**Above-ground oval swimming pool, garden kit**

**Who it is for**
- Families with a narrow garden, who want room to swim without paying for a built-in pool.
- They buy a kit, put it up themselves and leave it standing all year.
- We expect to sell 3,000 a year.

**Goals**
- Three adults erect it in one day on levelled ground, with hand tools.
- It holds water standing 1.2 m above the ground.
- People can walk and mow close by: nothing above ground reaches more than 200 mm outside the wall.
- The rim is at least 150 mm across, shows no screw heads on top, and bears a bather leaning on it with 400 N at any point. It is not for sitting or walking on.
- No piece weighs more than 25 kg, the usual guide for one person's lift.
- Children's fingers are safe: no upright slot against the wall's outer face is 8 mm wide or more.

**Environment**
- Sun, rain and frost, from -15 to +35 °C. Anything buried lies in wet soil.

**Must fit (sold apart)**
- A standard 0.5 mm vinyl overlap liner for a 15 x 22 ft oval with a 52 in (1,321 mm) wall. It suits an inside width of 4,500 to 4,600 mm and an inside length of 6,700 to 7,000 mm.
- A standard wall skimmer: opening 145 mm square, with twelve screws evenly spaced round a 177 mm square.
- A return fitting for a 60 mm round hole.

**Cost**
- Factory cost at most €1,000 without liner, skimmer, pump and filter, for a shop price near €2,500.

# The design

**What the water does to an oval**

The liner fixes the plan. I take two half circles of 2,275 mm radius, joined by straight sides of 2,286 mm. That is 4,550 mm wide and 6,836 mm long inside.

At 1.2 m depth the water presses with 11.8 kPa. Round the ends this is easy to hold, because a thin sheet carries it as hoop pull: 0.0118 N/mm² × 2,275 mm = 27 N per millimetre of height. In 0.61 mm steel that is 44 MPa, and about 58 MPa between the closest bolt holes of a seam. A wall that works in pure tension is also the cheapest one, which the €1,000 needs.

The straight sides are the real problem. A flat sheet spanning 1,143 mm between posts would see 0.0118 × 1,143² / 8 = 1,930 N·mm per millimetre of height, or some 31,000 MPa in bending. It will bow whatever I do, so I choose the bow. At half the depth I settle on, the radius would be about 4.5 m and the pull about 53 N/mm. The end posts would then have to hold the difference along the pool. So I bow each side bay to the same 2,275 mm radius as the ends. One pull then runs all round, and the bow is 66 mm deep. The price is extra width at mid-bay.

**Posts with nothing outside**

Three posts a side at 1,143 mm leave two bays between them. A middle post takes ½ × 9.81 × 1.2² × 1.143 = 8.1 kN, centred 0.4 m up, which is 3.2 kN·m at the ground. The end posts take about half.

A raking brace kept within 200 mm of the wall would need 3.2 / 0.2 = 16 kN of hold-down at the wall, and nothing there weighs that much. Posts set in concrete would have to harden before filling, so the day is lost. I bury the base instead, and let the water hold it down.

Each buttress is an upside-down T of 75 × 50 × 4 mm tube in S355, sawn, drilled, welded and galvanised. At the ground the stem sees 3.2 kN·m / 17.3 cm³ = 185 MPa. It stops 722 mm up, where the moment has fallen to 0.2 kN·m. From there a 2.66 mm galvanised channel, bolted over the stem, carries on to 1,272 mm. Lipped channels lengthen the two feet. All three are roll-formed and slide on with 0.7 mm play a side.

The outer foot is to press on a slab, which isn't in the model yet and must be sized for the soil, while the inner one tries to lift. A corrugated steel plate 575 mm wide lies over the inner feet, under the sand. At 515 mm its share for a middle post would be 0.515 × 1.143 × 11.8 = 6.9 kN. That would act 0.62 m from the middle of the outer foot, so 4.3 kN·m would stand against 3.2. That is 1.3 times, and a retaining wall wants 1.5, so the plate runs 60 mm further inward, as a flat edge that stays low under the liner: 0.575 × 1.143 × 11.8 = 7.8 kN, at 0.65 m, gives 5.0 kN·m. That is 1.56 times, but only if the slab presses at the middle of the outer foot, which a trial filling must show. Steel straps under the floor tie opposite posts together, so the two thrusts cancel. At a bolt hole a strap sees 8,100 / (39 × 1.9) = 109 MPa.

**Six lengths of wall**

The wall is pre-painted galvanised sheet, 1,321 mm high and 18.9 m round. In one coil it would weigh 120 kg. The 25 kg limit allows about 3.95 m a piece, and I want every seam hidden behind an upright, so lengths must end near a post position. Five lengths can't do that, and six can. The heaviest covers one round bay and a whole side: 3.78 m and 23.9 kg.

Each seam is a 40 mm lap between two flat steel bars with 25 M6 bolts. They stand 27 mm apart at the bottom, where the pull is greatest, and 73 mm apart at the top. Tape covers the heads on the liner side. At the rim the lapping end is notched, so the liner folds over a single thickness all round. One end length carries the skimmer and return openings as knock-outs, each held by four small tabs.

**A plastic shell round a steel wall**

Track, uprights and rim are injection-moulded polypropylene, with 30% glass in the ledges alone. Stiffer plastics cost more a kilo, and steel ledges would need separate stiffeners and paint. At 42,000 top plates a year, moulds pay. To save two of them, the rails that form the ground track also serve, turned over, on the wall's top edge.

Fourteen bottom plates join the lower rails. Each rail can slide 6 mm either way, so the track can be set to the wall's true length. Every plate takes either curve of rail and has an opening for a post, so there is one kind.

The uprights are hollow columns with 4 mm walls. Polypropylene moves about 0.1 mm per metre and kelvin more than steel, so over 50 K a 1.29 m upright changes by 6.4 mm against the wall. Its foot latch therefore has two steps, and lets the foot rise 8 mm without coming free.

Finger slots cost me more. Beside a round bay the wall curves away from the upright, and beside a side bay it bows toward it. A flank short enough for the bow would leave about 16 mm open on a round bay. So flanks come long and short, and that makes four kinds of upright. At the six posts a notched web in the upright's neck fits the post's top with 1.5 mm play and keeps the ledges in line.

At the top, a bought PVC channel pinches the liner on the wall's edge, and the upper rail sits astride it. A top plate straddles both and is screwed to the upright. The ledges are screwed to its wings. They are 200 mm wide with 3.5 mm skins. Cross ribs bear on the rail, and a spine with slanting ribs resists twist. Clip-on covers hide the screws.

**Putting it up**

The buttresses are bolted together and set in their trenches, then straps and pressure plates are bolted on. Bottom plates drop over the posts and the lower rails latch in. The wall stands in the track and is bolted and taped. Liner and coping follow, then uprights, upper rails, top plates and ledges. Covers, badges and crowns click on last.

**Against the brief**

- *Water at 1.2 m:* to be tested. By hand the stem is safe, with 185 MPa in 355 MPa steel. The lowest seam bolt may take 53 mm of wall, 1.4 kN, which is 390 MPa of bearing on the sheet if friction between the bars gives nothing. That needs a pull test. DX51D has no guaranteed yield, so all the galvanised sheet, from wall to straps, is S250GD, which has one.
- *200 mm outside the wall:* met by the parts drawn. The furthest point is a curved ledge's corner, at 169 mm. The skimmer, sold apart, hangs outside too, and its reach must be checked.
- *Rim 150 mm across, no screw heads:* met. It is 180 mm at the top plates, the narrowest place.
- *400 N leaning:* to be tested. I estimate that in plain polypropylene a curved ledge's outer edge would sink about 25 mm, with 25 MPa in ribs that yield near 30. It is a rim for leaning only. Even so, 1.2 times is too little under a person, so the ledges are moulded in polypropylene with 30% glass, which breaks near 70 MPa, 2.8 times the load's 25. It is stiffer too, so the edge sinks less. The top plates and covers stay plain polypropylene, and still need their own sum. The glass-filled grade costs more a kilo and shrinks less in the mould.
- *25 kg a piece:* 23.9 kg at the nominal 0.61 mm, but not shown with tolerance. Sheet 0.03 mm thicker makes 25.1 kg, so the order must cap its thickness. The liner, sold apart, weighs about 33 kg and takes two people.
- *Slots under 8 mm:* met. The widest is about 6 mm, at the foot of a short flank.
- *-15 to +35 °C:* the uprights' shrinking takes 6.4 of 8 mm, but isn't shown for plastic fitted in hot sun. The 1.6 mm left covers 12 K of that and no moulding tolerance, so the latch's lift must be worked out again. Put up in the cold, they grow in summer and lift the rim a few millimetres off its rails, which is to be tested, after a 400 N sum without that support. Plain polypropylene turns brittle near 0 °C, so a grade for frost must be chosen. Years of sun and wet soil are to be tested, once the buried steel's zinc thickness is worked out.
- *Liner:* length met at 6,836 mm, within 6,700 to 7,000. Width met at the posts, 4,550 mm, but missed at the middle of the side bays, 4,683 mm against 4,600 at most. The vinyl has to stretch there, for the sake of the even pull. Will the buyer take that, or pay for a fourth post a side? At 762 mm the bays bow 28 mm, and with ends of 2,265 mm radius the width is 4,530 + 56 = 4,586 mm. The flatter bow would open the short flanks' slots from 6 to 9 mm, so those flanks must then reach 3 mm closer to the wall. The bottom plates would need longer arms, to keep room for a latch between the two curves of rail.
- *Skimmer and return:* met; 145 mm square with twelve holes round a 177 mm square, and 60 mm round, as given.
- *Three people, one day:* to be tested. Six seams with 150 bolts are the slow part.
- *€1,000:* not costed. The thin wall, the shared rails and polypropylene serve it. Four upright moulds work against it, and one mould with change inserts would be the first saving.

**Too wide between the posts**

The model that follows has three posts a side, so its side bays are still too wide for the liner. The buyer's answer on width is needed before the moulds are cut.

design.py (build123d, millimetres) builds the pieces and their assembly, and ends with product, the parts list, where each made piece names the folder of its shop programs. Its other words: bodies: what moves as one, the first standing still; joins: how the copies of a body hold; flexible: thin and springy; order: each copy with the way it comes from, and how far; digs: goes into the ground; carries: the load of its use; yearly: how many are made in a year; spec: the ratings, loads, sizes and flows of such a product. Part 1 of 2:

FILE: design.py
"""Above-ground oval pool, 15 x 22 ft, with buried buttresses in place of outside braces."""
from itertools import accumulate
from math import asin, atan, cos, degrees, radians, sin, sqrt, tan

from build123d import *


# Each upright stands at a station: x runs along the wall, y toward the water, z up from the ground.
# A course is a list of (length, turn) along the wall line; a positive turn bends toward the water.

# Plan
END_R, END_BAYS, SIDE_BAYS, POST_PITCH = 2275, 5, 2, 1143
BAY_TURN = 180 / END_BAYS
# The side wall lies on a post's face and turns on its corner. It bows to the ends' radius, at which hoop pull and water balance
BOW_FLAT, BOW_FILLET, BOW_LINK = 23, 25, 2
BOW_TURN = degrees(asin((POST_PITCH / 2 - BOW_FLAT - BOW_LINK) / (END_R + BOW_FILLET)))
DRAFT = 1

WALL_H, WALL_T, WALL_Z = 1321, 0.61, 6
SEAM_STATIONS, SEAM_AT, SEAM_LAP, SEAM_HOLE = (-1, 2, 4, 6, 9, 11), 46, 40, 6.6  # each seam lies behind an upright
EASE_TURN, LAP_NOTCH = 3.2, 25  # a length's end eases over the next one, and is notched to keep the top edge single
RIM_SLIT, RIM_GAP = 1, 0.5  # the rim is slit free of that easing, and runs on in line to butt against the next length
SEAM_BOLTS, SEAM_FIRST, SEAM_PITCH, SEAM_GROWTH = 25, 40, 27, 2  # closest at the bottom, where the water pulls hardest
BAR_W, BAR_T, BAR_END, TRUSS_D, TRUSS_H, TAPE_W, TAPE_T = 22, 3.04, 15, 14, 3.7, 100, 0.75
SKIMMER, RETURN = (2050, 1150, 145, 6), (2550, 1000, 60, 30)  # along, up, size, corner: standard wall skimmer, 1 1/2 in return fitting
SKIMMER_PITCH, SKIMMER_ROW = 59, 4  # twelve holes on a 7 in square, for the screws of the skimmer's face plate
SLIT, TAB = 1, 3  # four tabs keep each knock-out shut until its fitting, sold apart, goes in
LINER_T, LINER_LAP, LINER_SLACK, SAND, COVE_W, COVE_H = 0.5, 40, 9, 50, 200, 100
COPING_T, COPING_H, COPING_PLAY, COPING_GRIP, COPING_GAP = 1, 17, 0.3, 0.15, 2

# Rails; the same mouldings serve as track below and, turned over, as stabilisers on the coping
RAIL_HALF, RAIL_H, RAIL_T, RAIL_SLOT = 12, 22, 3, 2.3
RAIL_GAP, RAIL_SLIDE = 38, 6  # from a station to a rail's end, and on to its stop: the track is set to the wall's length
TOE, TOE_H, TOE_TOP, TOE_R, TOE_TURN, RAMP = 40, 14, 36, 1485, 17.5, 8
FLUTES, FLUTE_PITCH, FLUTE_W, FLUTE_L, FLUTE_DEEP = 14, 17, 8, 10, 1.5
NAIL_AT, NAIL_Y, NAIL_D = 190, -33, 5  # the builder's nails pin the track where it is set, and are pulled as the pool fills
KERB, KERB_H, KERB_AT, KERB_MARK = 17, 29, 167, 1
SIDE_TOE_W, SIDE_TOE_H, SIDE_TOE_R, SIDE_TOE_TURN = 29, 8, 1600, 12

# Bottom plate
ARM, ARM_FILLET, PLATE_H, PLATE_FLOOR, PLATE_T, PLATE_PLAY = 155, 12, 31, 3, 4, 0.4
POST_WINDOW = [(-39, 0), (-39, -60), (-30, -85), (30, -85), (39, -60), (39, 0)]  # moulded open in every plate, not as a knock-out
LATCH_W, LATCH_T, LATCH_NOSE, LATCH_BARB, LATCH_PLAY, LATCH_LIFT = 14, 3, 5, 2.3, 0.7, 0.4
LATCH_Z = PLATE_FLOOR + RAIL_H + LATCH_LIFT
# The foot's barb has two sloping steps. The first holds it home; a cold or short upright, hung from its top plate, rides over that and rises to the second
FOOT_LIFT, LATCH_STEP, LATCH_SLOPE = 8, 1.4, 35  # a firm pull takes the upright out
STOP, RAIL_LATCH_AT, RAIL_BARB, RAIL_LEAD = (4, 10, 15), 139, 1.9, 25

# Upright and crown; an outline is (half width at the wall, reach from the wall)
FOOT, SHAFT, NECK, FLANK = (65, 114), (73, 145), (69, 141), 12
UPRIGHT_T, UPRIGHT_BACK, UPRIGHT_TOP, NOTCH = 4, 15, 1291, 29
LONG_BACK, HOOK_WINDOW = 3, (4, 11)  # a short flank clears a side bay's bow; a long one runs on to a round bay's wall, and shuts fingers out
UPRIGHTS = {"Upright": (), "Left upright": (1,), "Middle upright": (-1, 1), "Right upright": (-1,)}  # the sides on which each kind has a short flank
HEM_Z, HEM_SLANT, CROWN_Z, CROWN_SLANT = 61, 14, 1213, 21
CROWN_H, CROWN_TOP_SLANT, CROWN_T, CROWN_DRAFT = 9, 17, 3.8, 0.7
CROWN_PLAY, CROWN_HOOK_T, CROWN_LIP, PEG = 0.2, 1.5, 0.8, (2.4, 7)
GROOVE_W, GROOVE_DEEP = 7, 2.2
GROOVES = [(119, 131), (57, 91)]  # distance from the wall at the ends and at mid-height
FLANGE, FLANGE_T, BOSS_D, PILOT_D, SCREW_HOLE = (92, 124), 4.4, 11, 4.4, 6.2
COLLAR_Z, COLLAR_Y, COLLAR_T, COLLAR_PLAY = 1250, -60, 2.8, 1.5

# Top joint; heights count from the ledge's lower rim
HEAD_Z, SHELL = 1282, 3.5
RAIL_TOP = WALL_Z + WALL_H + LINER_T + COPING_T + RAIL_T - HEAD_Z
SADDLE_HALF, SADDLE_ROUND, SADDLE_RIM = 64, 6, UPRIGHT_TOP - HEAD_Z
SADDLE = [(-154, SADDLE_RIM), (-153.5, 20), (-145, 30), (-24, RAIL_TOP + SHELL), (25, RAIL_TOP + SHELL), (26, SADDLE_RIM)]
WING, WING_Y, WING_TOP, WING_R = 128, (-135, -36), 29, 10
SCREW_Y, PLATE_SCREW_X, LEDGE_SCREW_X = (-113, -53), 72, 112
WING_RIBS, CHEEK_L, CHEEK_H = (-122, -104, -90, -76, -62, -44), 40, 20
SCREW_MID = sum(SCREW_Y) / 2

# Ledge, covers and badge
LEDGE = [(-161, 0), (-160.5, 14), (-147, 46), (-116, 58), (14, 75), (38, 65), (39.5, 0)]
LEDGE_ROUND, LEDGE_END_R, LEDGE_SKEW = 2, 1.8, 6.5  # a curved ledge is flatter than the wall and meets its top plate askew
BEVEL_Z, BEVEL_RISE, BEVEL_FALL = 63, 0.105, 0.175
PANEL_Y, PANEL_AT, PANEL_SLANT, PANEL_R, PANEL_LINE, PANEL_DEEP = (-89, 9), 134, 25, 25, 9, 3
COVER = [(8, -148), (85, -140), (138, -113), (84, 9), (8, 23)]
LID_T, LID_R, LID_PLAY, RECESS_FLOOR = 2, 4, 0.8, 2.5
BADGE, BADGE_Y = (40, 42), -46
WELL_AT, WELL_D, WELL_SLIDE = 68, 24, 16
RIB_T, RIBS, RIB_AT, RIB_Z, RIB_PLAY = 2.4, 4, 118, 4, 3
FORK_L, FORK_T = 3.5, 4.6  # the stem on which two slanting ribs meet the spine, so that the core has no knife edges
HOOK_W, HOOK_T, HOOK_L, HOOK_NOSE, BARB, HOOK_PLAY, FLARE = 14, 1.5, 13, 3.5, 1.2, 0.15, 14
COVER_HOOKS, COVER_SPAN, BADGE_SPAN = (74, SCREW_MID), 66, 26

TUBE_W, TUBE_H, TUBE_T, TUBE_R, STEM_L, STUB_L = 50, 75, 4, 8, 800, 300
SLEEVE_T, SLEEVE_R, SLEEVE_PLAY, SLEEVE_LIP, WELD_ROOM = 2.66, 3, 0.7, 16, 8  # a sleeve slides on freely, and its bolts spring its legs onto the tube
SLEEVE_W, SLEEVE_H = (size + 2 * (SLEEVE_PLAY + SLEEVE_T) for size in (TUBE_W, TUBE_H))
GROUND = SLEEVE_H  # height of the ground, on which the track lies, above the bottom of the trenches
POST_L, POST_Z, POST_BACK, OUTER_L, INNER_L = 1270, 2, 0.35, 440, 640  # the post's sleeve starts above the weld
BOLT_HOLE = 7
POST_Y = -POST_BACK - SLEEVE_H / 2
POST_BOLTS = [60, 370, 680]
OUTER_BOLTS = [(30, -15), (270, -15)]  # from the stem's face, and above the stub's axis
INNER_BOLTS = [*OUTER_BOLTS, (150, 15)]
ANCHOR_Y, ANCHOR_PITCH, ANCHORS, STRAP_HOLE, PRESSURE_HOLE = 313, 120, 3, 11, 12
STRAP_W, STRAP_T, STRAP_END = 50, 1.9, 28
STRAP_LAP = 2 * STRAP_END + (ANCHORS - 1) * ANCHOR_PITCH
STRAP_L = (2 * (END_R - ANCHOR_Y + STRAP_END) + 2 * STRAP_LAP) / 3
PRESSURE_L = SIDE_BAYS * POST_PITCH + 60
PRESSURE_T, PRESSURE_R, WAVE_H, WAVE_RUN, TROUGH = 1.52, 3, 28, 25, 35
PRESSURE_EDGE = 60  # the plate runs on inward, flat and low under the liner, for more water to hold the feet down
FILLER_L, FILLER_GRIP = 75, 1.5
NUT_SHANK, NUT_D, NUT_H, WASHER_T = 14, 17.4, 7.5, 1.6  # self-clinching nut M10, washer ISO 7093

UP = (Align.CENTER, Align.CENTER, Align.MIN)


def arc(radius, turn):
    return radius * radians(abs(turn)), turn


def round_run(length):
    return length, degrees(length / END_R)


def halved(course):
    return [(length / 2, turn / 2) for length, turn in course]


def end_of(course):
    """Where a course ends, seen from its start."""
    at = Location()
    for length, turn in course:
        at *= Pos(0, length / radians(turn)) * Rot(Z=turn) * Pos(0, -length / radians(turn)) if turn else Pos(length, 0)
    return at


def swept(section, course):
    """A section (y, z) carried along a course."""
    with BuildPart() as run:
        for k, (length, turn) in enumerate(course):
            at = end_of(course[:k])
            face = (at * (Plane.YZ * section)).face()
            if turn:
                revolve(face, Axis((at * Pos(0, length / radians(turn))).position, (0, 0, turn)), abs(turn))
            else:
                extrude(face, length, dir=Plane(at).x_dir)
    return run.part


def outline(points, radius=0):
    """A polygon, with its corners rounded except at its first and last point."""
    with BuildSketch() as sketch:
        with BuildLine():
            FilletPolyline(points, radius=radius) if radius else Polyline(points)
            Line(points[-1], points[0])
        make_face()
    return sketch.face()


def inside(points, wall):
    """The points one wall further in, for a section that runs clockwise from rim to rim."""
    ways = [(Vector(b) - Vector(a)).normalized() for a, b in zip(points, points[1:])]
    inward = [Vector(way.Y, -way.X) for way in ways]
    pairs = zip([Vector(1, 0), *inward], [*inward, Vector(-1, 0)])
    moved = [Vector(p) + (a + b) * wall / (1 + a.dot(b)) for p, (a, b) in zip(points, pairs)]
    return [(q.X, p[1] if p in (points[0], points[-1]) else q.Y) for p, q in zip(points, moved)]


def lean(height):
    return height * tan(radians(DRAFT))


ROUND_BAY = [arc(END_R, BAY_TURN)]
HALF_BOW = [arc(END_R, BOW_TURN), (BOW_LINK / cos(radians(BOW_TURN)), 0), arc(BOW_FILLET, -BOW_TURN), (BOW_FLAT, 0)]
SIDE_BAY = [*HALF_BOW[:0:-1], arc(END_R, 2 * BOW_TURN), *HALF_BOW[1:]]
BAYS = 2 * (SIDE_BAYS * [SIDE_BAY] + END_BAYS * [ROUND_BAY])
ROUND_CENTRE, SIDE_CENTRE = (0, END_R), (POST_PITCH / 2, END_R + end_of(HALF_BOW[::-1]).position.Y)


def beside(centre, x, off):
    """The point at x that lies so far toward the water from the wall of a round bay or of a side bay."""
    return x, centre[1] - sqrt((END_R - off) ** 2 - (x - centre[0]) ** 2)


# --- Wall, liner and coping

LAP_START = round_run(SEAM_AT - SEAM_LAP / 2)
EASE_L = (LAP_START[0] - 3) / 2
WALL_END = [(1, 0), (EASE_L, EASE_TURN), (1, 0), (EASE_L, LAP_START[1] - EASE_TURN), (1, 0), round_run(SEAM_LAP)]
RIM_END = [(1, 0), round_run(LAP_START[0] - RIM_GAP - 1)]
END_WALL = [round_run(2 * ROUND_BAY[0][0] - LAP_START[0]), *WALL_END]
SIDE_WALL = [round_run(ROUND_BAY[0][0] - LAP_START[0]), *SIDE_BAY[:-1], (2 * BOW_FLAT, 0), *SIDE_BAY[1:], *WALL_END]
SEAM_Z = list(accumulate((SEAM_PITCH + k * SEAM_GROWTH for k in range(SEAM_BOLTS - 1)), initial=SEAM_FIRST))
BAR_HOLES = [BAR_END + z - SEAM_FIRST for z in SEAM_Z]
SKIMMER_SPAN = [(k - (SKIMMER_ROW - 1) / 2) * SKIMMER_PITCH for k in range(SKIMMER_ROW)]
SKIMMER_HOLES = [(SKIMMER[0] + x, SKIMMER[1] + z) for x in SKIMMER_SPAN for z in SKIMMER_SPAN if SKIMMER_SPAN[-1] in (abs(x), abs(z))]


def sheet(low, course):
    """The wall's sheet along a course, from a height up to the rim."""
    return swept(outline([(-WALL_T / 2, low), (-WALL_T / 2, WALL_H), (WALL_T / 2, WALL_H), (WALL_T / 2, low)]), course)


def make_wall(course, knock_outs=(), holes=()):
    """A length of wall. Its end laps the start of the next on the water side."""
    across, station = Rot(X=90), end_of(course[:-len(WALL_END)])
    seams = [end_of([round_run(SEAM_LAP / 2)]), end_of([*course, round_run(-SEAM_LAP / 2)])]
    with BuildPart() as wall:
        add(sheet(0, course))
        with Locations([seam * Pos(Z=z) * across for seam in seams for z in SEAM_Z] + [end_of([round_run(along)]) * Pos(Z=z) * across for along, z in holes]):
            Cylinder(SEAM_HOLE / 2, 10, mode=Mode.SUBTRACT)
        with Locations(station * Pos(Z=WALL_H)):
            Box(2 * SEAM_AT, 10, 2 * LAP_NOTCH, align=(Align.MIN, Align.CENTER, Align.CENTER), mode=Mode.SUBTRACT)
        add(station * sheet(WALL_H - LAP_NOTCH + RIM_SLIT, RIM_END))
        for along, z, size, corner in knock_outs:
            with BuildSketch(end_of([round_run(along)]) * Pos(Z=z) * across):
                RectangleRounded(size, size, corner) if 2 * corner < size else Circle(corner)
                offset(amount=-SLIT, mode=Mode.SUBTRACT)
                Rectangle(TAB, 2 * size, mode=Mode.SUBTRACT)
                Rectangle(2 * size, TAB, mode=Mode.SUBTRACT)
            extrude(amount=10, both=True, mode=Mode.SUBTRACT)
    return wall.part


def make_liner():
    top, t, skin = WALL_Z + WALL_H, LINER_T, WALL_T / 2
    back = [(-skin, top - LINER_LAP), (-skin, top), (skin, top), (skin, top - RAIL_H), (LINER_SLACK, top - 2 * RAIL_H), (LINER_SLACK, SAND + COVE_H), (COVE_W, SAND)]
    face = [(-skin - t, top - LINER_LAP), (-skin - t, top + t), (skin + t, top + t), *[(y + t, z) for y, z in back[3:5]], (LINER_SLACK + t, SAND + COVE_H + t), (COVE_W, SAND + t)]
    with BuildPart() as liner:
        add(swept(outline(back + face[::-1]), sum(BAYS, [])))
        rim = Wire(liner.edges().filter_by_position(Axis.Z, SAND - t / 4, SAND + t / 4))
        extrude(Face(rim), t, dir=(0, 0, 1))
    return liner.part


def make_coping(bay):
    # Bought springy channel, a bay long, whose jaws pinch both plies of the liner on the wall's edge
    half, (length, turn) = WALL_T / 2 + LINER_T, bay[-1]
    jaw = [(half + COPING_PLAY, -COPING_H), (half - COPING_GRIP, 3 - COPING_H), (half + COPING_PLAY, 0)]
    side = [*jaw[::-1], *[(y + COPING_T, z) for y, z in jaw], (jaw[-1][0], COPING_T)]
    return swept(outline(side + [(-y, z) for y, z in side[::-1]]), [*bay[:-1], (length - COPING_GAP, turn * (1 - COPING_GAP / length))])


def make_seam_tape():
    # Three layers of lapped tape, which keep the bolt heads, the bar and the sheet's cut end off the liner
    top = 1.5 * WALL_T + BAR_T + TRUSS_H
    back = [beside(ROUND_CENTRE, x, WALL_T / 2) for x in (-TAPE_W / 2, -SEAM_AT + 4)] + [(-BAR_W / 2, top)]
    back += [(-x, y) for x, y in back[::-1]]
    with BuildPart() as tape:
        with BuildSketch():
            add(outline(back + [(x, y + TAPE_T) for x, y in back[::-1]]))
        extrude(amount=BAR_HOLES[-1] + 2 * BAR_END)
    return tape.part


def make_seam_bar():
    with BuildPart() as bar:
        with BuildSketch():
            Rectangle(BAR_HOLES[-1] + BAR_END, BAR_W, align=(Align.MIN, Align.CENTER))
            with Locations([(x, 0) for x in BAR_HOLES]):
                Circle(SEAM_HOLE / 2, mode=Mode.SUBTRACT)
        extrude(amount=BAR_T)
    return bar.part


# --- Rails, each about its middle

def kerb(y0, y1, height):
    """A drafted section from y0 to y1."""
    return [(y0, 0), (y0 + lean(height), height), (y1 - lean(height), height), (y1, 0)]


ROUND_RAIL = [round_run(ROUND_BAY[0][0] / 2 - RAIL_GAP)]
SIDE_RAIL, SIDE_KERB = ([round_run(sum(length for length, turn in HALF_BOW) - gap)] for gap in (RAIL_GAP, KERB_AT))
ROUND_TOE = [(-TOE, 0), (lean(TOE_H) - TOE, TOE_H), (-6, TOE_TOP), (20, TOE_TOP), (21, 0)]
SIDE_TOE = [(-SIDE_TOE_W, 0), (lean(SIDE_TOE_H) - SIDE_TOE_W, SIDE_TOE_H), (-10, SIDE_TOE_H + 4), (20, SIDE_TOE_H + 4), (21, 0)]
# What swells a rail's outer side between the plates: section, course, and greatest height at its end
ROUND_SWELLS = [(ROUND_TOE, [arc(TOE_R, TOE_TURN)], RAIL_H + 1)]
SIDE_SWELLS = [(kerb(-KERB, KERB, KERB_H), SIDE_KERB, KERB_H + 1), (SIDE_TOE, [arc(SIDE_TOE_R, SIDE_TOE_TURN)], KERB_H)]


def rail_body(section, course, end_height, wall=0):
    """A section run from a rail's middle to a ramped and drafted end; with a wall, the room in it."""
    with BuildPart() as body:
        add(swept(outline(inside(section, wall)), course))
        split(bisect_by=Plane(end_of(course) * Pos(Z=end_height - wall) * Rot(Y=RAMP)), keep=Keep.BOTTOM)
        split(bisect_by=Plane(end_of(course) * Pos(X=-0.1 - wall) * Rot(Y=90 - DRAFT)), keep=Keep.BOTTOM)
    return body.part


def rail_hollow(course, swells):
    """The two channels that core half a rail from below, one each side of the slot."""
    cheek = RAIL_SLOT + RAIL_T
    with BuildPart() as hollow:
        add([rail_body(*swell, RAIL_T) for swell in [*swells, (kerb(-RAIL_HALF, RAIL_HALF, RAIL_H), course, PLATE_H)]])
        add(swept(outline(kerb(-2 * TOE, -cheek, TOE_TOP)), course), mode=Mode.INTERSECT)
        add(rail_body(kerb(RAIL_SLOT, RAIL_HALF, RAIL_H), course, PLATE_H, RAIL_T))
    return hollow.part


def half_rail(course, swells):
    mouth = RAIL_SLOT + lean(TOE_TOP)
    with BuildPart() as rail:
        add([rail_body(*swell) for swell in swells])
        add(swept(outline(kerb(-2 * TOE, 0, 2 * TOE_TOP)), course), mode=Mode.INTERSECT)
        add(rail_body(kerb(-RAIL_HALF, RAIL_HALF, RAIL_H), course, PLATE_H))
        add(swept(outline([(-RAIL_SLOT, RAIL_T), (-mouth, TOE_TOP + 1), (mouth, TOE_TOP + 1), (RAIL_SLOT, RAIL_T)]), course), mode=Mode.SUBTRACT)
        add(rail_hollow(course, swells), mode=Mode.SUBTRACT)
    return rail.part


def make_round_rail():
    def on_toe(length):
        return end_of([(length, degrees(length / TOE_R))])

    floor = inside(ROUND_TOE, FLUTE_DEEP)
    knee, slope = Vector(floor[1]), (Vector(floor[2]) - Vector(floor[1])).normalized()
    with BuildPart() as rail:
        add(half_rail(ROUND_RAIL, ROUND_SWELLS))
        for k in range(FLUTES // 2):  # flutes over the toe's edge, shorter toward both sides
            size = 1 - 0.8 * (2 * k / (FLUTES - 2)) ** 2
            low, high = knee - Vector(lean(FLUTE_L), FLUTE_L) * size, knee + slope * 2 * FLUTE_L * size
            flute = outline([(low.X - 4, low.Y - 1), low, knee, high, (high.X - 0.5, high.Y + 6), (low.X - 4, high.Y + 6)])
            extrude(on_toe((k + 0.5) * FLUTE_PITCH) * (Plane.YZ * flute), FLUTE_W / 2, both=True, mode=Mode.SUBTRACT)
        with Locations(on_toe(NAIL_AT) * Pos(0, NAIL_Y, RAIL_T)):
            Cone(NAIL_D / 2, NAIL_D / 2 + lean(TOE_TOP), TOE_TOP, align=UP, mode=Mode.SUBTRACT)
        mirror(about=Plane.YZ)
    return rail.part


def make_side_rail():
    with BuildPart() as rail:
        add(half_rail(SIDE_RAIL, SIDE_SWELLS))
        with BuildSketch(Plane.XY.offset(SIDE_TOE_H + 3)):  # a line down the kerb marks the middle
            add(outline([(0, KERB_MARK - KERB), (0, -KERB - KERB_MARK), (4 * KERB_MARK, -KERB - KERB_MARK)]))
        extrude(amount=KERB_H, dir=(0, lean(1), 1), mode=Mode.SUBTRACT)
        mirror(about=Plane.YZ)
    return rail.part


# --- Upright, crown and bottom plate

def nose_radius(half, reach):
    return (half * cos(radians(FLANK)) - reach * sin(radians(FLANK))) / (1 - sin(radians(FLANK)))


def dee(size, grow=0, back=-UPRIGHT_BACK):
    """The upright's outline: two flanks that close in on a round nose."""
    half, reach = size[0] + grow, size[1] + grow
    r = nose_radius(half, reach)
    x, y, rear = r * cos(radians(FLANK)), r - reach - r * sin(radians(FLANK)), half + back * tan(radians(FLANK))
    with BuildSketch() as sketch:
        with BuildLine():
            ThreePointArc((-x, y), (0, -reach), (x, y))
            Polyline((x, y), (rear, back), (-rear, back), (-x, y))
        make_face()
    return sketch.face()


def slanted(z, angle):
    """A plane through height z at the wall, that falls outward by an angle."""
    return Plane(Pos(Z=z) * Rot(X=angle))

def column(wall=0):
    """Foot, shaft and neck; with a wall, the room in them."""
    back = 0 if wall else -LONG_BACK
    with BuildPart() as body:
        extrude(dee(SHAFT, -wall, back), UPRIGHT_TOP)
        split(bisect_by=slanted(HEM_Z, -HEM_SLANT).offset(wall), keep=Keep.TOP)
        split(bisect_by=slanted(CROWN_Z, CROWN_SLANT).offset(-wall), keep=Keep.BOTTOM)
        extrude(dee(FOOT, -wall, back), 2 * HEM_Z)
        extrude(Pos(Z=UPRIGHT_TOP) * dee(NECK, -wall, back), 2 * (CROWN_Z - UPRIGHT_TOP))
    return body.part

def groove_section(depth):
    """A groove in the shaft's right side, so far from the wall. Its front edge runs out along the draw."""
    r = nose_radius(*SHAFT)
    facing = min(90 - degrees(asin(max(depth - SHAFT[1] + r, 0) / r)), 90 - FLANK)
    x = r * sin(radians(facing)) if facing < 90 - FLANK else SHAFT[0] - depth * tan(radians(FLANK))
    out, along = Vector(0, -1).rotate(Axis.Z, facing), Vector(GROOVE_W / 2, 0).rotate(Axis.Z, facing)
    floor = Vector(x, -depth) - out * GROOVE_DEEP
    front = floor - along + Vector(0, -20).rotate(Axis.Z, -2 if facing else -30)
    return outline([floor - along, floor + along, floor + along + out.rotate(Axis.Z, 30) * 12, front + out * 10, front])


# The foot is notched for the rails, and the head for the side wall's bow
NOTCHES = [[(0, 0), (0, PLATE_H + 1), (-NOTCH, PLATE_H), (-NOTCH, 0)], [(0, HEAD_Z), (0, UPRIGHT_TOP + 1), (-NOTCH, UPRIGHT_TOP + 1), (-NOTCH, HEAD_Z + 1)]]
SOLE = slanted(PLATE_FLOOR - lean(NOTCH), -DRAFT)
PLATE_SCREWS = [(side * PLATE_SCREW_X, y) for side in (-1, 1) for y in SCREW_Y]
LEDGE_SCREWS = [(side * LEDGE_SCREW_X, y) for side in (-1, 1) for y in SCREW_Y]
PEG_Z = -NECK[1] * tan(radians(CROWN_SLANT))


def collar():
    """A web across the neck. Its notch fits the top of a steel post, which then holds the upright's head and the ledges in line."""
    reach = POST_BACK + SLEEVE_H + COLLAR_PLAY
    with BuildPart() as web:
        with BuildSketch(Plane((0, -NECK[1], COLLAR_Z), (1, 0, 0), (0, 1, 0))):
            Rectangle(2 * NECK[0], COLLAR_T)
        extrude(amount=NECK[1] + COLLAR_Y, taper=DRAFT / 2)
        with BuildSketch(Plane((0, 0, COLLAR_Z), (1, 0, 0), (0, -1, 0))):
            Rectangle(SLEEVE_W + 2 * (COLLAR_PLAY + lean(reach)), 4 * COLLAR_T)
        extrude(amount=reach, taper=DRAFT, mode=Mode.SUBTRACT)
    return web.part


def bow_room(side):
    """What a short flank leaves free for the side wall's bow."""
    return Pos(side * WING / 2, -UPRIGHT_BACK) * Box(WING, UPRIGHT_BACK, HEAD_Z + 1, align=(Align.CENTER, Align.MIN, Align.MIN), mode=Mode.PRIVATE)


def hook_window(side):
    """The opening in a long flank through which the crown's hook reaches the inside of the neck."""
    wide, high = HOOK_WINDOW
    front, rear = ((y, CROWN_Z + y * tan(radians(CROWN_SLANT))) for y in (-UPRIGHT_BACK, wide - UPRIGHT_BACK))
    with BuildPart() as window:
        with BuildSketch(Plane.YZ.offset(NECK[0] - 3 * UPRIGHT_T)):
            add(outline([front, rear, (rear[0], rear[1] + high), (front[0], front[1] + high)]))
        extrude(amount=WING, taper=-DRAFT)
        if side < 0:
            mirror(about=Plane.YZ, mode=Mode.REPLACE)
    return window.part


def make_upright(short):
    heights = (HEM_Z, (HEM_Z + CROWN_Z) / 2, CROWN_Z)
    boss = HEAD_Z + WING_TOP - SHELL - UPRIGHT_TOP
    with BuildPart() as upright:
        add(column())
        extrude(Pos(Z=HEM_Z) * groove_section(SHAFT[1]), CROWN_Z, dir=(0, 0, 1), mode=Mode.SUBTRACT)
        for ends, middle in GROOVES:
            groove = loft([Pos(Z=z) * groove_section(depth) for z, depth in zip(heights, (ends, middle, ends))], mode=Mode.PRIVATE)
            add([groove, mirror(groove, Plane.YZ, mode=Mode.PRIVATE)], mode=Mode.SUBTRACT)
        with BuildSketch(Plane.XZ.offset(UPRIGHT_BACK).shift_origin((0, -UPRIGHT_BACK, UPRIGHT_TOP))):  # screw flange
            Rectangle(2 * FLANGE[0], FLANGE_T, align=(Align.CENTER, Align.MAX))
        with BuildSketch(Plane.XZ.offset(FLANGE[1]).shift_origin((0, -FLANGE[1], UPRIGHT_TOP))):
            Rectangle(2 * FLANGE[0] - 8, FLANGE_T - 1, align=(Align.CENTER, Align.MAX))
        loft()
        add(column(UPRIGHT_T) - collar(), mode=Mode.SUBTRACT)
        with Locations([(x, y, UPRIGHT_TOP) for x, y in PLATE_SCREWS]):
            Cone(BOSS_D / 2, BOSS_D / 2 - lean(boss), boss, align=UP)
            Cone(PILOT_D / 2 - 0.1, PILOT_D / 2 + 0.1, boss, align=UP, mode=Mode.SUBTRACT)
        split(bisect_by=SOLE, keep=Keep.TOP)
        for notch in NOTCHES:
            extrude(Plane.YZ * outline(notch), WING, both=True, mode=Mode.SUBTRACT)
        add([bow_room(side) if side in short else hook_window(side) for side in (-1, 1)], mode=Mode.SUBTRACT)
        with BuildSketch(Plane.XZ.offset(FOOT[1] + 1)):  # window for the bottom plate's latch
            with Locations((0, LATCH_Z - FOOT_LIFT)):
                Rectangle(LATCH_W + 2, FOOT_LIFT + LATCH_NOSE, align=(Align.CENTER, Align.MIN))
        with BuildSketch(Plane.XZ.offset(NECK[1] + 1)):  # and one for the crown's peg
            with Locations((0, CROWN_Z + PEG_Z - 0.3)):
                Rectangle(PEG[0] + 0.8, PEG[1] + 0.8, align=(Align.CENTER, Align.MIN))
        extrude(amount=-2 * UPRIGHT_T, taper=DRAFT, mode=Mode.SUBTRACT)
    return upright.part


def make_crown():
    """Trim band on the shaft's shoulder, with a peg in front. Each tail is pressed inward until its hook clicks round the edge of the neck or of its window."""
    low, front = PEG_Z - 5, 2 * CROWN_PLAY - UPRIGHT_BACK
    rise = CROWN_H - low
    slope = rise * tan(radians(CROWN_DRAFT))
    root = NECK[0] - UPRIGHT_BACK * tan(radians(FLANK)) - UPRIGHT_T - 2 * CROWN_PLAY
    lip = [(root, front), (root - 0.6, -UPRIGHT_BACK - CROWN_LIP), (root - 1, -UPRIGHT_BACK - CROWN_LIP), (root - 3.2, front)]
    with BuildPart() as crown:
        extrude(Pos(Z=low) * dee(NECK, CROWN_PLAY + CROWN_T, front + CROWN_HOOK_T + slope), rise, taper=CROWN_DRAFT)
        with BuildSketch(Plane.XY.offset(low + rise)):
            add(dee(NECK, CROWN_PLAY + slope, front))
            Rectangle(2 * lip[-1][0], 4 * UPRIGHT_BACK)
            add([outline([(side * x, y) for x, y in lip]) for side in (-1, 1)], mode=Mode.SUBTRACT)
        extrude(amount=-rise, taper=CROWN_DRAFT, mode=Mode.SUBTRACT)
        with BuildSketch(Plane.XY.offset(low)):
            with Locations((0, -NECK[1] - 1)):
                Rectangle(PEG[0], 2 * UPRIGHT_T, align=(Align.CENTER, Align.MIN))
        extrude(amount=PEG_Z + PEG[1] - low, taper=DRAFT)
        split(bisect_by=slanted(0, CROWN_SLANT), keep=Keep.TOP)
        split(bisect_by=slanted(CROWN_H, CROWN_TOP_SLANT), keep=Keep.BOTTOM)
    return crown.part


FOOT_LATCH = Pos(0, UPRIGHT_T - FOOT[1] + LATCH_PLAY)


def plate_block(grow, arm, slope):
    """Socket and arms. Each arm has two seats: a round rail lies along its water side, or a side rail runs across to its outer tip."""
    half = RAIL_HALF + grow
    water, outer = beside(ROUND_CENTRE, arm, half)[1], beside(SIDE_CENTRE, ARM, -half)[1]
    with BuildPart() as block:
        with BuildSketch() as plan:
            with BuildLine():
                ThreePointArc((-arm, water), (0, half), (arm, water))
                Polyline((arm, water), (arm, outer), (-arm, outer), (-arm, water))
            make_face()
            add(dee(FOOT, grow))
            fillet([v for v in plan.vertices() if abs(v.Y - outer) < 0.01 and abs(v.X) < arm - 1], ARM_FILLET - grow)
        extrude(amount=PLATE_H)
        draft(block.faces().sort_by(Axis.Z)[1:-1], Plane.XY, slope)
    return block.part


def rail_stops():
    """Two lugs on the water side, which end the rails' travel."""
    with BuildPart() as stops:
        with BuildSketch():
            with Locations([(side * (RAIL_GAP - RAIL_SLIDE - STOP[0] / 2), RAIL_HALF + 2 - STOP[1] / 2) for side in (-1, 1)]):
                Rectangle(*STOP[:2])
        extrude(amount=STOP[2], taper=DRAFT / 2)
    return stops.part


def foot_latch():
    """A snap leg with its barb toward -y."""
    barb, tip = -LATCH_PLAY - LATCH_BARB, LATCH_Z + LATCH_NOSE
    with BuildPart() as leg:
        with BuildSketch(Plane.YZ):
            add(outline([(barb, PLATE_FLOOR), (barb + 0.3, LATCH_Z + 1.5), (0.5, tip), (LATCH_T - 0.5, tip), (LATCH_T, PLATE_FLOOR)]))
        extrude(amount=LATCH_W, both=True)
        with BuildSketch():
            Rectangle(LATCH_W, LATCH_W)
        extrude(amount=PLATE_H, taper=DRAFT, mode=Mode.INTERSECT)
    return leg.part


def gore(grow, longer=0):
    """The wedge between an arm's two seats, grown into both."""
    ends = [RAIL_LATCH_AT + side * (LATCH_W / 2 + longer) for side in (-1, 1)]
    return outline([beside(SIDE_CENTRE, x, RAIL_HALF - grow) for x in ends] + [beside(ROUND_CENTRE, x, grow - RAIL_HALF) for x in ends[::-1]])


def rail_latches():
    """A post between the seats of each arm. It backs either rail, and its barb keeps the rail down wherever it is slid."""
    with BuildPart() as posts:
        extrude(gore(RAIL_BARB + lean(LATCH_Z)), LATCH_Z + 1, taper=DRAFT)
        extrude(posts.faces().sort_by(Axis.Z)[-1], LATCH_NOSE - 1, taper=RAIL_LEAD)
        mirror(about=Plane.YZ)
    return posts.part


def latch_windows():
    """The openings under the latches' barbs."""
    home, rise, reach = LATCH_Z - FOOT_LIFT, tan(radians(LATCH_SLOPE)), LATCH_BARB + 2
    steps = [(1, home - rise), (-LATCH_STEP, home + LATCH_STEP * rise), (-LATCH_STEP - lean(FOOT_LIFT), LATCH_Z - 0.5), (-reach, LATCH_Z - 0.5 + (reach - LATCH_STEP) * rise)]
    with BuildPart() as nose:
        with BuildSketch(FOOT_LATCH * Pos(0, lean(LATCH_Z))):
            Rectangle(LATCH_W + 1, reach, align=(Align.CENTER, Align.MAX))
        extrude(amount=PLATE_H, taper=DRAFT)
        extrude(FOOT_LATCH * (Plane.YZ * outline([(1, 0), *steps, (-reach, 0)])), LATCH_W, both=True, mode=Mode.INTERSECT)
    with BuildPart() as windows:
        extrude(gore(2 * RAIL_BARB, 1), LATCH_Z, taper=DRAFT)
        extrude(Pos(Z=LATCH_Z) * gore(lean(LATCH_Z) / 2 - PLATE_PLAY, 2), -LATCH_Z, taper=DRAFT / 2, mode=Mode.SUBTRACT)
        mirror(about=Plane.YZ)
        add(nose.part)
    return windows.part


def make_bottom_plate():
    with BuildPart() as plate:
        extrude(dee(FOOT, PLATE_T / 2, -NOTCH), PLATE_H)  # the socket's floor rises with the upright's sole
        split(bisect_by=SOLE, keep=Keep.BOTTOM)
        add(plate_block(PLATE_PLAY + PLATE_T, ARM, DRAFT) - Pos(Z=PLATE_FLOOR) * plate_block(PLATE_PLAY, ARM + 5, -DRAFT))
        with BuildSketch():
            add(outline(POST_WINDOW))
        extrude(amount=PLATE_H, mode=Mode.SUBTRACT)
        add([Pos(Z=PLATE_FLOOR) * rail_stops(), FOOT_LATCH * foot_latch(), rail_latches()])
        add(latch_windows(), mode=Mode.SUBTRACT)
    return plate.part


# --- Top plate

def saddle(wall=0):
    """The top plate's raised middle and its two low wings; with a wall, the room under them."""
    with BuildPart() as body:
        extrude(Plane.YZ * outline(inside(SADDLE, wall), SADDLE_ROUND - wall), WING, both=True)
        with BuildSketch(Plane.XY.offset(SADDLE_RIM)):
            Rectangle(2 * (SADDLE_HALF - wall), 400)
        extrude(amount=RAIL_TOP, taper=DRAFT, mode=Mode.INTERSECT)
        with BuildSketch(Plane.XY.offset(SADDLE_RIM)):
            with Locations((0, sum(WING_Y) / 2)):
                RectangleRounded(2 * (WING - wall), WING_Y[1] - WING_Y[0] - 2 * wall, WING_R - wall)
        extrude(amount=WING_TOP - SADDLE_RIM - wall, taper=DRAFT)
    return body.part


def ledge_bosses():
    """They reach down to the ledge's rim, and hide the screws' points."""
    with BuildPart() as bosses:
        with Locations(LEDGE_SCREWS):
            Cone(BOSS_D / 2, BOSS_D / 2 + lean(WING_TOP), WING_TOP, align=UP)
    return bosses.part


def top_plate_hollow():
    outer, water = (beside(centre, SADDLE_HALF, side * (RAIL_HALF + 3 * PLATE_PLAY))[1] for centre, side in ((SIDE_CENTRE, -1), (ROUND_CENTRE, 1)))
    with BuildPart() as hollow:
        add(saddle(SHELL))
        with BuildSketch(Plane.YZ):  # the side walls straddle the upper rails
            add(outline([(outer - lean(RAIL_TOP), SADDLE_RIM), (outer, RAIL_TOP), (water, RAIL_TOP), (water + lean(RAIL_TOP), SADDLE_RIM)]))
        extrude(amount=SADDLE_HALF + 1, both=True)
        add(Pos(Z=RAIL_TOP) * Rot(Y=180) * rail_stops(), mode=Mode.SUBTRACT)
        with BuildSketch(Plane.XY.offset(RAIL_TOP)):  # two cheeks straddle the coping between the rails' ends, and tie the upright to the wall
            with GridLocations(0, 2 * RAIL_SLOT + RIB_T, 1, 2):
                Rectangle(CHEEK_L, RIB_T)
        extrude(amount=-CHEEK_H, taper=DRAFT, mode=Mode.SUBTRACT)
        with BuildSketch(Plane.XY.offset(RAIL_TOP)):  # ribs, which stand on the upright's neck and carry the wings
            with Locations([(0, y) for y in WING_RIBS]):
                Rectangle(2 * WING, RIB_T)
        extrude(amount=SADDLE_RIM - RAIL_TOP, taper=DRAFT / 2, mode=Mode.SUBTRACT)
        add(ledge_bosses(), mode=Mode.SUBTRACT)
    return hollow.part


def make_top_plate():
    with BuildPart() as plate:
        add([saddle(), ledge_bosses()])
        add(top_plate_hollow(), mode=Mode.SUBTRACT)
        with Locations([(x, y, SADDLE_RIM) for x, y in LEDGE_SCREWS]):  # cored from both ends
            Cone(PILOT_D / 2 - 0.1, PILOT_D / 2 + 0.1, WING_TOP - SADDLE_RIM, align=UP, mode=Mode.SUBTRACT)
            Cone(PILOT_D / 2 - 0.1, PILOT_D / 2 + 0.1, SADDLE_RIM, rotation=(180, 0, 0), align=UP, mode=Mode.SUBTRACT)
        with Locations([(x, y, WING_TOP - SHELL) for x, y in PLATE_SCREWS]):
            Cone(SCREW_HOLE / 2, SCREW_HOLE / 2 + lean(SHELL), SHELL, align=UP, mode=Mode.SUBTRACT)
    return plate.part


# --- Ledges, each from its left end; covers and badge

def ledge_start(skew):
    """A ledge's left end at its station: it turns about the middle of its two screws."""
    return Pos(LEDGE_SCREW_X, SCREW_MID, HEAD_Z) * Rot(Z=skew) * Pos(-WELL_AT, -SCREW_MID)


LEDGE_TURN = BAY_TURN - 2 * LEDGE_SKEW
LEDGE_CHORD = -2 * (end_of(halved(ROUND_BAY)).inverse() * ledge_start(LEDGE_SKEW)).position.X
CURVED_LEDGE = [arc(LEDGE_CHORD / 2 / sin(radians(LEDGE_TURN / 2)), LEDGE_TURN)]
STRAIGHT_LEDGE = [(POST_PITCH - 2 * (LEDGE_SCREW_X - WELL_AT), 0)]
DECK_SLOPE = (LEDGE[4][1] - LEDGE[3][1]) / (LEDGE[4][0] - LEDGE[3][0])


def deck(y):
    return LEDGE[3][1] + (y - LEDGE[3][0]) * DECK_SLOPE


def bevel(hand=1):
    """The sloping face at a ledge's left (1) or right (-1) end, in which the cover lies."""
    return Plane((0, 0, BEVEL_Z), (1, 0, hand * BEVEL_RISE), (-hand * BEVEL_RISE, -BEVEL_FALL, 1))


def badge_seat(course):
    return end_of(halved(course)) * Pos(0, BADGE_Y, deck(BADGE_Y)) * Rot(X=degrees(atan(DECK_SLOPE))) * Pos(Z=LID_T)


def hook_seats(course):
    return [(bevel().location * Pos(*COVER_HOOKS), COVER_SPAN), (badge_seat(course), BADGE_SPAN)]


def funnel(span, wall=0):
    """The flared opening under whose lower edge a pair of hooks catches; with a wall, its outside."""
    deep = HOOK_L - 2 * HOOK_PLAY
    flare = 2 * (deep * tan(radians(FLARE)) + wall)
    with BuildPart() as body:
        with BuildSketch():
            Rectangle(span + 2 * HOOK_PLAY + flare, HOOK_W + 1 + flare)
        extrude(amount=-deep, taper=FLARE)
    return body.part


def panel(course, grow, deep):
    """Half of the centre panel, from a depth under the deck upward."""
    y0, y1 = PANEL_Y[0] - grow, PANEL_Y[1] + grow
    end = Pos(PANEL_AT, PANEL_Y[1]) * Rot(Z=PANEL_SLANT) * Pos(X=-grow) * Rot(Y=90)
    with BuildPart() as body:
        add(swept(outline([(y0, deck(y0) - deep), (y0, deck(y1) + 5), (y1, deck(y1) + 5), (y1, deck(y1) - deep)]), halved(course)))
        split(bisect_by=Plane(end), keep=Keep.TOP)
        fillet(body.edges().filter_by(Axis.Z).sort_by(Axis.X)[1], PANEL_R + grow)
    return body.part


def panel_line(course, wall=0):
    """The groove that outlines the panel; with a wall, the bead under it."""
    return panel(course, wall, PANEL_DEEP + wall) - panel(course, -PANEL_LINE - wall, 2 * PANEL_DEEP + wall)


def cover_outline():
    with BuildSketch() as sketch:
        with BuildLine():
            ThreePointArc(*COVER[:3])
            Polyline(*COVER[2:], COVER[0])
        make_face()
        fillet(sketch.vertices(), LID_R)
    return sketch.face()


def ledge_frame(course):
    """A station, seen from the ledge that starts there."""
    return (ledge_start(LEDGE_SKEW if course[0][1] else 0)).inverse() * Pos(Z=HEAD_Z)


def screw_seats(course):
    return [tuple((ledge_frame(course) * Pos(LEDGE_SCREW_X, y)).position)[:2] for y in SCREW_Y]


def wells(course, wall=0):
    """Pockets for the two screws at a ledge's end; with a wall, their outside."""
    floor = WING_TOP if wall else WING_TOP + SHELL
    with BuildPart() as body:
        with BuildSketch(Plane.XY.offset(floor + 50)):
            with Locations(screw_seats(course)):
                SlotCenterToCenter(WELL_SLIDE, WELL_D + 2 * wall)
        extrude(amount=-50, taper=DRAFT)
    return body.part


def ledge_ribs(course):
    """Under half a ledge: cross ribs that straddle the upper rail and bear on it, a spine just outside the rail,
    forks from spine to skirt that keep the ledge from twisting, and a tie to each screw pocket."""
    (length, turn), = halved(course)
    centre, toe = (ROUND_CENTRE, TOE) if turn else (SIDE_CENTRE, SIDE_TOE_W)
    hub = ledge_frame(course) * Pos(*centre)
    spine = (end_of([(length, turn)]).inverse() * hub).position.Y - END_R - toe - RIB_PLAY - RIB_T
    skirt, pitch, top = LEDGE[0][0] + SHELL / 2, (length - RIB_AT) / (RIBS - 0.5), deck(spine)

    def at(along):
        return end_of([(along, turn * along / length)])

    knees = [at(RIB_AT + k * pitch / 2) * Pos(Y=spine - FORK_L if k % 2 else skirt) for k in range(2 * RIBS)]
    lines = [(a, b, top, RIB_Z, RIB_T) for a, b in zip(knees, knees[1:])]
    lines += [(knee * Pos(Y=-RIB_T / 2), knee * Pos(Y=FORK_L), top, RIB_Z, FORK_T) for knee in knees[1::2]]
    lines += [(knee, knee * Pos(Y=LEDGE[-1][0] - skirt), deck(LEDGE[4][0]), RIB_Z, RIB_T) for knee in knees[::2]]
    lines += [(Pos(seat), at(RIB_AT) * Pos(Y=y), deck(y), WING_TOP + 1, RIB_T) for seat, y in zip(screw_seats(course), SCREW_Y)]
    half, tip = RIB_T / 2, (RIB_T - lean(top - RIB_Z)) / 2
    with BuildPart() as ribs:
        for a, b, high, low, thick in lines:
            with BuildSketch(Plane((a.position + b.position) / 2 + (0, 0, high), b.position - a.position, (0, 0, 1))):
                Rectangle((b.position - a.position).length + 1, thick)
            extrude(amount=low - high, taper=DRAFT / 2)
        add(at(RIB_AT) * swept(outline([(spine - tip, RIB_Z), (spine - half, top), (spine + half, top), (spine + tip, RIB_Z)]), [(length - RIB_AT, turn * (1 - RIB_AT / length))]))
        rail = outline(kerb(END_R - RAIL_HALF - RIB_PLAY, END_R + toe + RIB_PLAY, RAIL_TOP))
        revolve(hub * (Plane.YZ * rail), Axis(hub.position, (0, 0, 1)), mode=Mode.SUBTRACT)
    return ribs.part


def ledge_hollow(course):
    """The room under half a ledge, less its ribs and pockets."""
    with BuildPart() as hollow:
        add(swept(outline(inside(LEDGE, SHELL)), halved(course)))
        split(bisect_by=bevel().offset(-LID_T - RECESS_FLOOR), keep=Keep.BOTTOM)
        add([panel_line(course, RIB_T), wells(course, RIB_T), ledge_ribs(course)], mode=Mode.SUBTRACT)
        add([seat * funnel(span, RIB_T) for seat, span in hook_seats(course)], mode=Mode.SUBTRACT)
    return hollow.part


def middle(course):
    return Plane(end_of(halved(course)) * Rot(Y=90))


def make_ledge(course):
    with BuildPart() as ledge:
        add(swept(outline(LEDGE, LEDGE_ROUND), halved(course)))
        split(bisect_by=bevel(), keep=Keep.BOTTOM)
        split(bisect_by=Plane(Pos(X=0.1) * Rot(Y=90 + DRAFT)), keep=Keep.TOP)
        fillet(ledge.faces().filter_by(Plane(Rot(Y=90 + DRAFT))).sort_by(Axis.X)[0].edges().sort_by(Axis.Z)[1:], LEDGE_END_R)
        add([ledge_hollow(course), panel_line(course), wells(course)], mode=Mode.SUBTRACT)
        with BuildSketch(bevel()):
            add(cover_outline())
        extrude(amount=-LID_T, taper=FLARE, mode=Mode.SUBTRACT)
        add([seat * funnel(span) for seat, span in hook_seats(course)], mode=Mode.SUBTRACT)
        with BuildSketch(Plane.XY.offset(WING_TOP + SHELL)):
            with Locations(screw_seats(course)):
                SlotCenterToCenter(WELL_SLIDE, SCREW_HOLE + 0.4)
        extrude(amount=-SHELL, taper=DRAFT, mode=Mode.SUBTRACT)
        mirror(about=middle(course))
    return ledge.part


def hooks(span):
    """Two snap legs under a lid, their barbs facing apart. A finger under the ledge presses one back to free the lid."""
    x, tip = span / 2, -HOOK_L - HOOK_NOSE
    with BuildPart() as pair:
        with BuildSketch(Plane.XZ):
            add(outline([(x, -LID_T), (x, -HOOK_L), (x + BARB, -HOOK_L), (x + BARB - 0.1, -HOOK_L - 0.5), (x - 0.4, tip), (x - HOOK_T + 0.3, tip), (x - HOOK_T, -LID_T)]))
            mirror(about=Plane.YZ)
        extrude(amount=HOOK_W, both=True)
        with BuildSketch():
            Rectangle(2 * span, HOOK_W)
        extrude(amount=tip, taper=DRAFT, mode=Mode.INTERSECT)
    return pair.part

def make_cover(hand):
    with BuildPart() as cover:
        with BuildSketch(Plane.XY.offset(-LID_T)):
            add(cover_outline())
            offset(amount=-LID_PLAY)
        extrude(amount=LID_T, taper=DRAFT)
        with Locations(COVER_HOOKS):
            add(hooks(COVER_SPAN))
        if hand < 0:
            mirror(about=Plane.YZ, mode=Mode.REPLACE)
    return cover.part

def make_badge():
    with BuildPart() as badge:
        with BuildSketch(Plane.XY.offset(-LID_T)):
            RectangleRounded(*BADGE, LID_R)
        extrude(amount=LID_T, taper=DRAFT)
        add(hooks(BADGE_SPAN))
    return badge.part


# --- Buttresses and ties, each long piece along its x

def make_tube(length, holes):
    with BuildPart() as tube:
        with BuildSketch(Plane.YZ):
            RectangleRounded(TUBE_W, TUBE_H, TUBE_R)
            RectangleRounded(TUBE_W - 2 * TUBE_T, TUBE_H - 2 * TUBE_T, TUBE_R - TUBE_T, mode=Mode.SUBTRACT)
        extrude(amount=length)
        with Locations([Pos(x, 0, z) * Rot(X=90) for x, z in holes]):
            Hole(BOLT_HOLE / 2)
    return tube.part


def make_profile(line, t, r, length, web_holes=(), hole=0, leg_holes=()):
    """A rolled section, from the corners of its middle line."""
    with BuildPart() as profile:
        with BuildSketch(Plane.YZ):
            with BuildLine():
                FilletPolyline(line, radius=r + t / 2)
            trace(line_width=t)
        extrude(amount=length, dir=(1, 0, 0))
        for places, size in (([Pos(x, y) for x, y in web_holes], hole), ([Pos(x, 0, z) * Rot(X=90) for x, z in leg_holes], BOLT_HOLE)):
            if places:
                with Locations(places):
                    Hole(size / 2)
    return profile.part


STEM_Z = (TUBE_H + SLEEVE_H) / -2
STEM_HOLES = [(z - STEM_Z, 0) for z in POST_BOLTS]
ANCHOR_ROW = [k * ANCHOR_PITCH for k in range(ANCHORS)]
FOOT_Y = POST_Y + TUBE_H / 2 + WELD_ROOM
LEG, WEB, LIP = (SLEEVE_W - SLEEVE_T) / 2, SLEEVE_T / 2, SLEEVE_H - SLEEVE_T / 2
CHANNEL = [(-LEG, LIP), (-LEG, WEB), (LEG, WEB), (LEG, LIP)]
LIPPED = [(SLEEVE_LIP - SLEEVE_W / 2, LIP), *CHANNEL, (SLEEVE_W / 2 - SLEEVE_LIP, LIP)]
TROUGHS = [-2 * ANCHOR_PITCH, *ANCHOR_ROW]  # one by the wall, and one over each anchor
WAVY = [(y + side * (TROUGH / 2 + run), z) for y in TROUGHS for side, run, z in ((-1, WAVE_RUN, WAVE_H), (-1, 0, 0), (1, 0, 0), (1, WAVE_RUN, WAVE_H))][1:-2]
WAVY += [(TROUGHS[-1] + TROUGH / 2 + PRESSURE_EDGE, 0)]

POST = dict(line=CHANNEL, t=SLEEVE_T, r=SLEEVE_R, length=POST_L, leg_holes=[(z - POST_Z, SLEEVE_H / 2) for z in POST_BOLTS])
OUTER_SLEEVE = dict(line=LIPPED, t=SLEEVE_T, r=SLEEVE_R, length=OUTER_L, leg_holes=[(x - WELD_ROOM, SLEEVE_H / 2 - z) for x, z in OUTER_BOLTS])
INNER_SLEEVE = dict(OUTER_SLEEVE, length=INNER_L, leg_holes=[(x - WELD_ROOM, SLEEVE_H / 2 - z) for x, z in INNER_BOLTS], web_holes=[(ANCHOR_Y - FOOT_Y + y, 0) for y in ANCHOR_ROW], hole=NUT_SHANK)
PRESSURE_PLATE = dict(line=[(y, z + PRESSURE_T / 2) for y, z in WAVY], t=PRESSURE_T, r=PRESSURE_R, length=PRESSURE_L, hole=PRESSURE_HOLE,
                      web_holes=[(PRESSURE_L / 2 + (k - SIDE_BAYS / 2) * POST_PITCH, y) for k in range(SIDE_BAYS + 1) for y in ANCHOR_ROW])
STRAP_HOLES = [x for y in ANCHOR_ROW for x in (STRAP_END + y, STRAP_L - STRAP_END - y)]


def make_strap():
    with BuildPart() as strap:
        with BuildSketch():
            Rectangle(STRAP_L, STRAP_W, align=(Align.MIN, Align.CENTER))
            with Locations([(x, 0) for x in STRAP_HOLES]):
                Circle(STRAP_HOLE / 2, mode=Mode.SUBTRACT)
        extrude(amount=STRAP_T)
    return strap.part


FILLER = [size - 2 * SLEEVE_T + FILLER_GRIP for size in (SLEEVE_W, SLEEVE_H)]


def make_filler():
    with BuildPart() as filler:
        with BuildSketch(Plane.YZ):
            Rectangle(*FILLER)
        extrude(amount=FILLER_L)
    return filler.part


# --- Bought fasteners

def make_pan_screw(d, length, head, height, point, rim=0.5):
    with BuildPart() as screw:
        with BuildSketch(Plane.XZ):
            add(outline([(0, -length), (d / 2 - point / 2, -length), (d / 2, -length + point), (d / 2, 0), (head / 2, 0), (head / 2, rim * height), (0.32 * head, height), (0, height)]))
        revolve()
        with Locations((0, 0, height)):  # cross recess
            Box(d, d / 5, height, mode=Mode.SUBTRACT)
            Box(d / 5, d, height, mode=Mode.SUBTRACT)
    return screw.part


def make_hexagon(flats, height, d, length=0, flange=0):
    """A bolt if it has a length, else a nut."""
    with BuildPart() as hexagon:
        with BuildSketch():
            RegularPolygon(flats / 2, 6, major_radius=False)
        extrude(amount=height)
        if flange:
            Cylinder(flange / 2, 1.1, align=UP)
        if length:
            Cylinder(d / 2, length, align=(Align.CENTER, Align.CENTER, Align.MAX))
        else:
            Hole(d / 2)
    return hexagon.part


def make_washer():
    with BuildPart() as washer:
        Cylinder(9, WASHER_T, align=UP)
        Hole(3.2)
    return washer.part


def make_clinch_nut():
    with BuildPart() as nut:
        Cylinder(NUT_D / 2, NUT_H, align=UP)
        Cylinder(NUT_SHANK / 2, 2.3, align=(Align.CENTER, Align.CENTER, Align.MAX))
        Hole(5)
    return nut.part


# --- Places

def frame(origin, x, z):
    return Plane(origin, x, z).location


STATIONS = list(accumulate(BAYS[:-1], lambda at, bay: at * end_of(bay), initial=Pos(-SIDE_BAYS * POST_PITCH / 2, -END_R, GROUND)))
HALF = len(STATIONS) // 2
ROUND = [at for at, bay in zip(STATIONS, BAYS) if bay is ROUND_BAY]
SIDE = [at for at, bay in zip(STATIONS, BAYS) if bay is SIDE_BAY]
POSTS = STATIONS[:SIDE_BAYS + 1] + STATIONS[HALF:HALF + SIDE_BAYS + 1]
SHORT_FLANKS = [tuple(side for side, bay in ((-1, BAYS[k - 1]), (1, BAYS[k])) if bay is SIDE_BAY) for k in range(len(BAYS))]
UPRIGHT_AT = {name: [at for at, flanks in zip(STATIONS, SHORT_FLANKS) if flanks == short] for name, short in UPRIGHTS.items()}
WALL_STARTS = [STATIONS[k] for k in SEAM_STATIONS]
WALLS = [at * end_of([LAP_START]) * Pos(Z=WALL_Z) for at in WALL_STARTS]
SEAMS = [at * end_of([round_run(SEAM_AT)]) * Pos(Z=WALL_Z) for at in WALL_STARTS]
RAIL_SEATS = [Pos(Z=PLATE_FLOOR), Pos(Z=HEAD_Z + RAIL_TOP) * Rot(Y=180)]
LEDGES = [(at * ledge_start(LEDGE_SKEW), CURVED_LEDGE) for at in ROUND] + [(at * ledge_start(0), STRAIGHT_LEDGE) for at in SIDE]
STUBS = [frame((0, POST_Y + side * TUBE_H / 2, -GROUND / 2), (0, side, 0), (0, 0, 1)) for side in (1, -1)]
FEET = [stub * Pos(WELD_ROOM, 0, GROUND / 2) * Rot(X=180) for stub in STUBS]
CROSS_BOLTS = [frame((0, y, z), (0, 1, 0), (1, 0, 0)) for y, z in [(POST_Y, z) for z in POST_BOLTS]
               + [(POST_Y + side * (TUBE_H / 2 + x), z - GROUND / 2) for side, row in ((1, INNER_BOLTS), (-1, OUTER_BOLTS)) for x, z in row]]
STRAP = frame((0, ANCHOR_Y - STRAP_END, 0), (0, 1, 0), (0, 0, 1))
ANCHOR_SEATS = [at * Pos(0, ANCHOR_Y + y) for at in POSTS for y in ANCHOR_ROW]
LAP_SEATS = [at * Pos(0, STRAP_L - STRAP_LAP) for at in ANCHOR_SEATS]
OVER, INWARD, OUTWARD = Rot(X=180), Rot(X=-90), Rot(X=90)
SEAM_FACES = {1: 1.5 * WALL_T, -1: -WALL_T / 2}  # of the lap, on the water side and outside
COPING_SEAT = Pos(Z=WALL_Z + WALL_H + LINER_T)

if __name__ == "__main__":
    side_wall, end_wall, round_rail, side_rail = make_wall(SIDE_WALL), make_wall(END_WALL), make_round_rail(), make_side_rail()
    round_coping, side_coping, seam_tape = make_coping(ROUND_BAY), make_coping(SIDE_BAY), make_seam_tape()
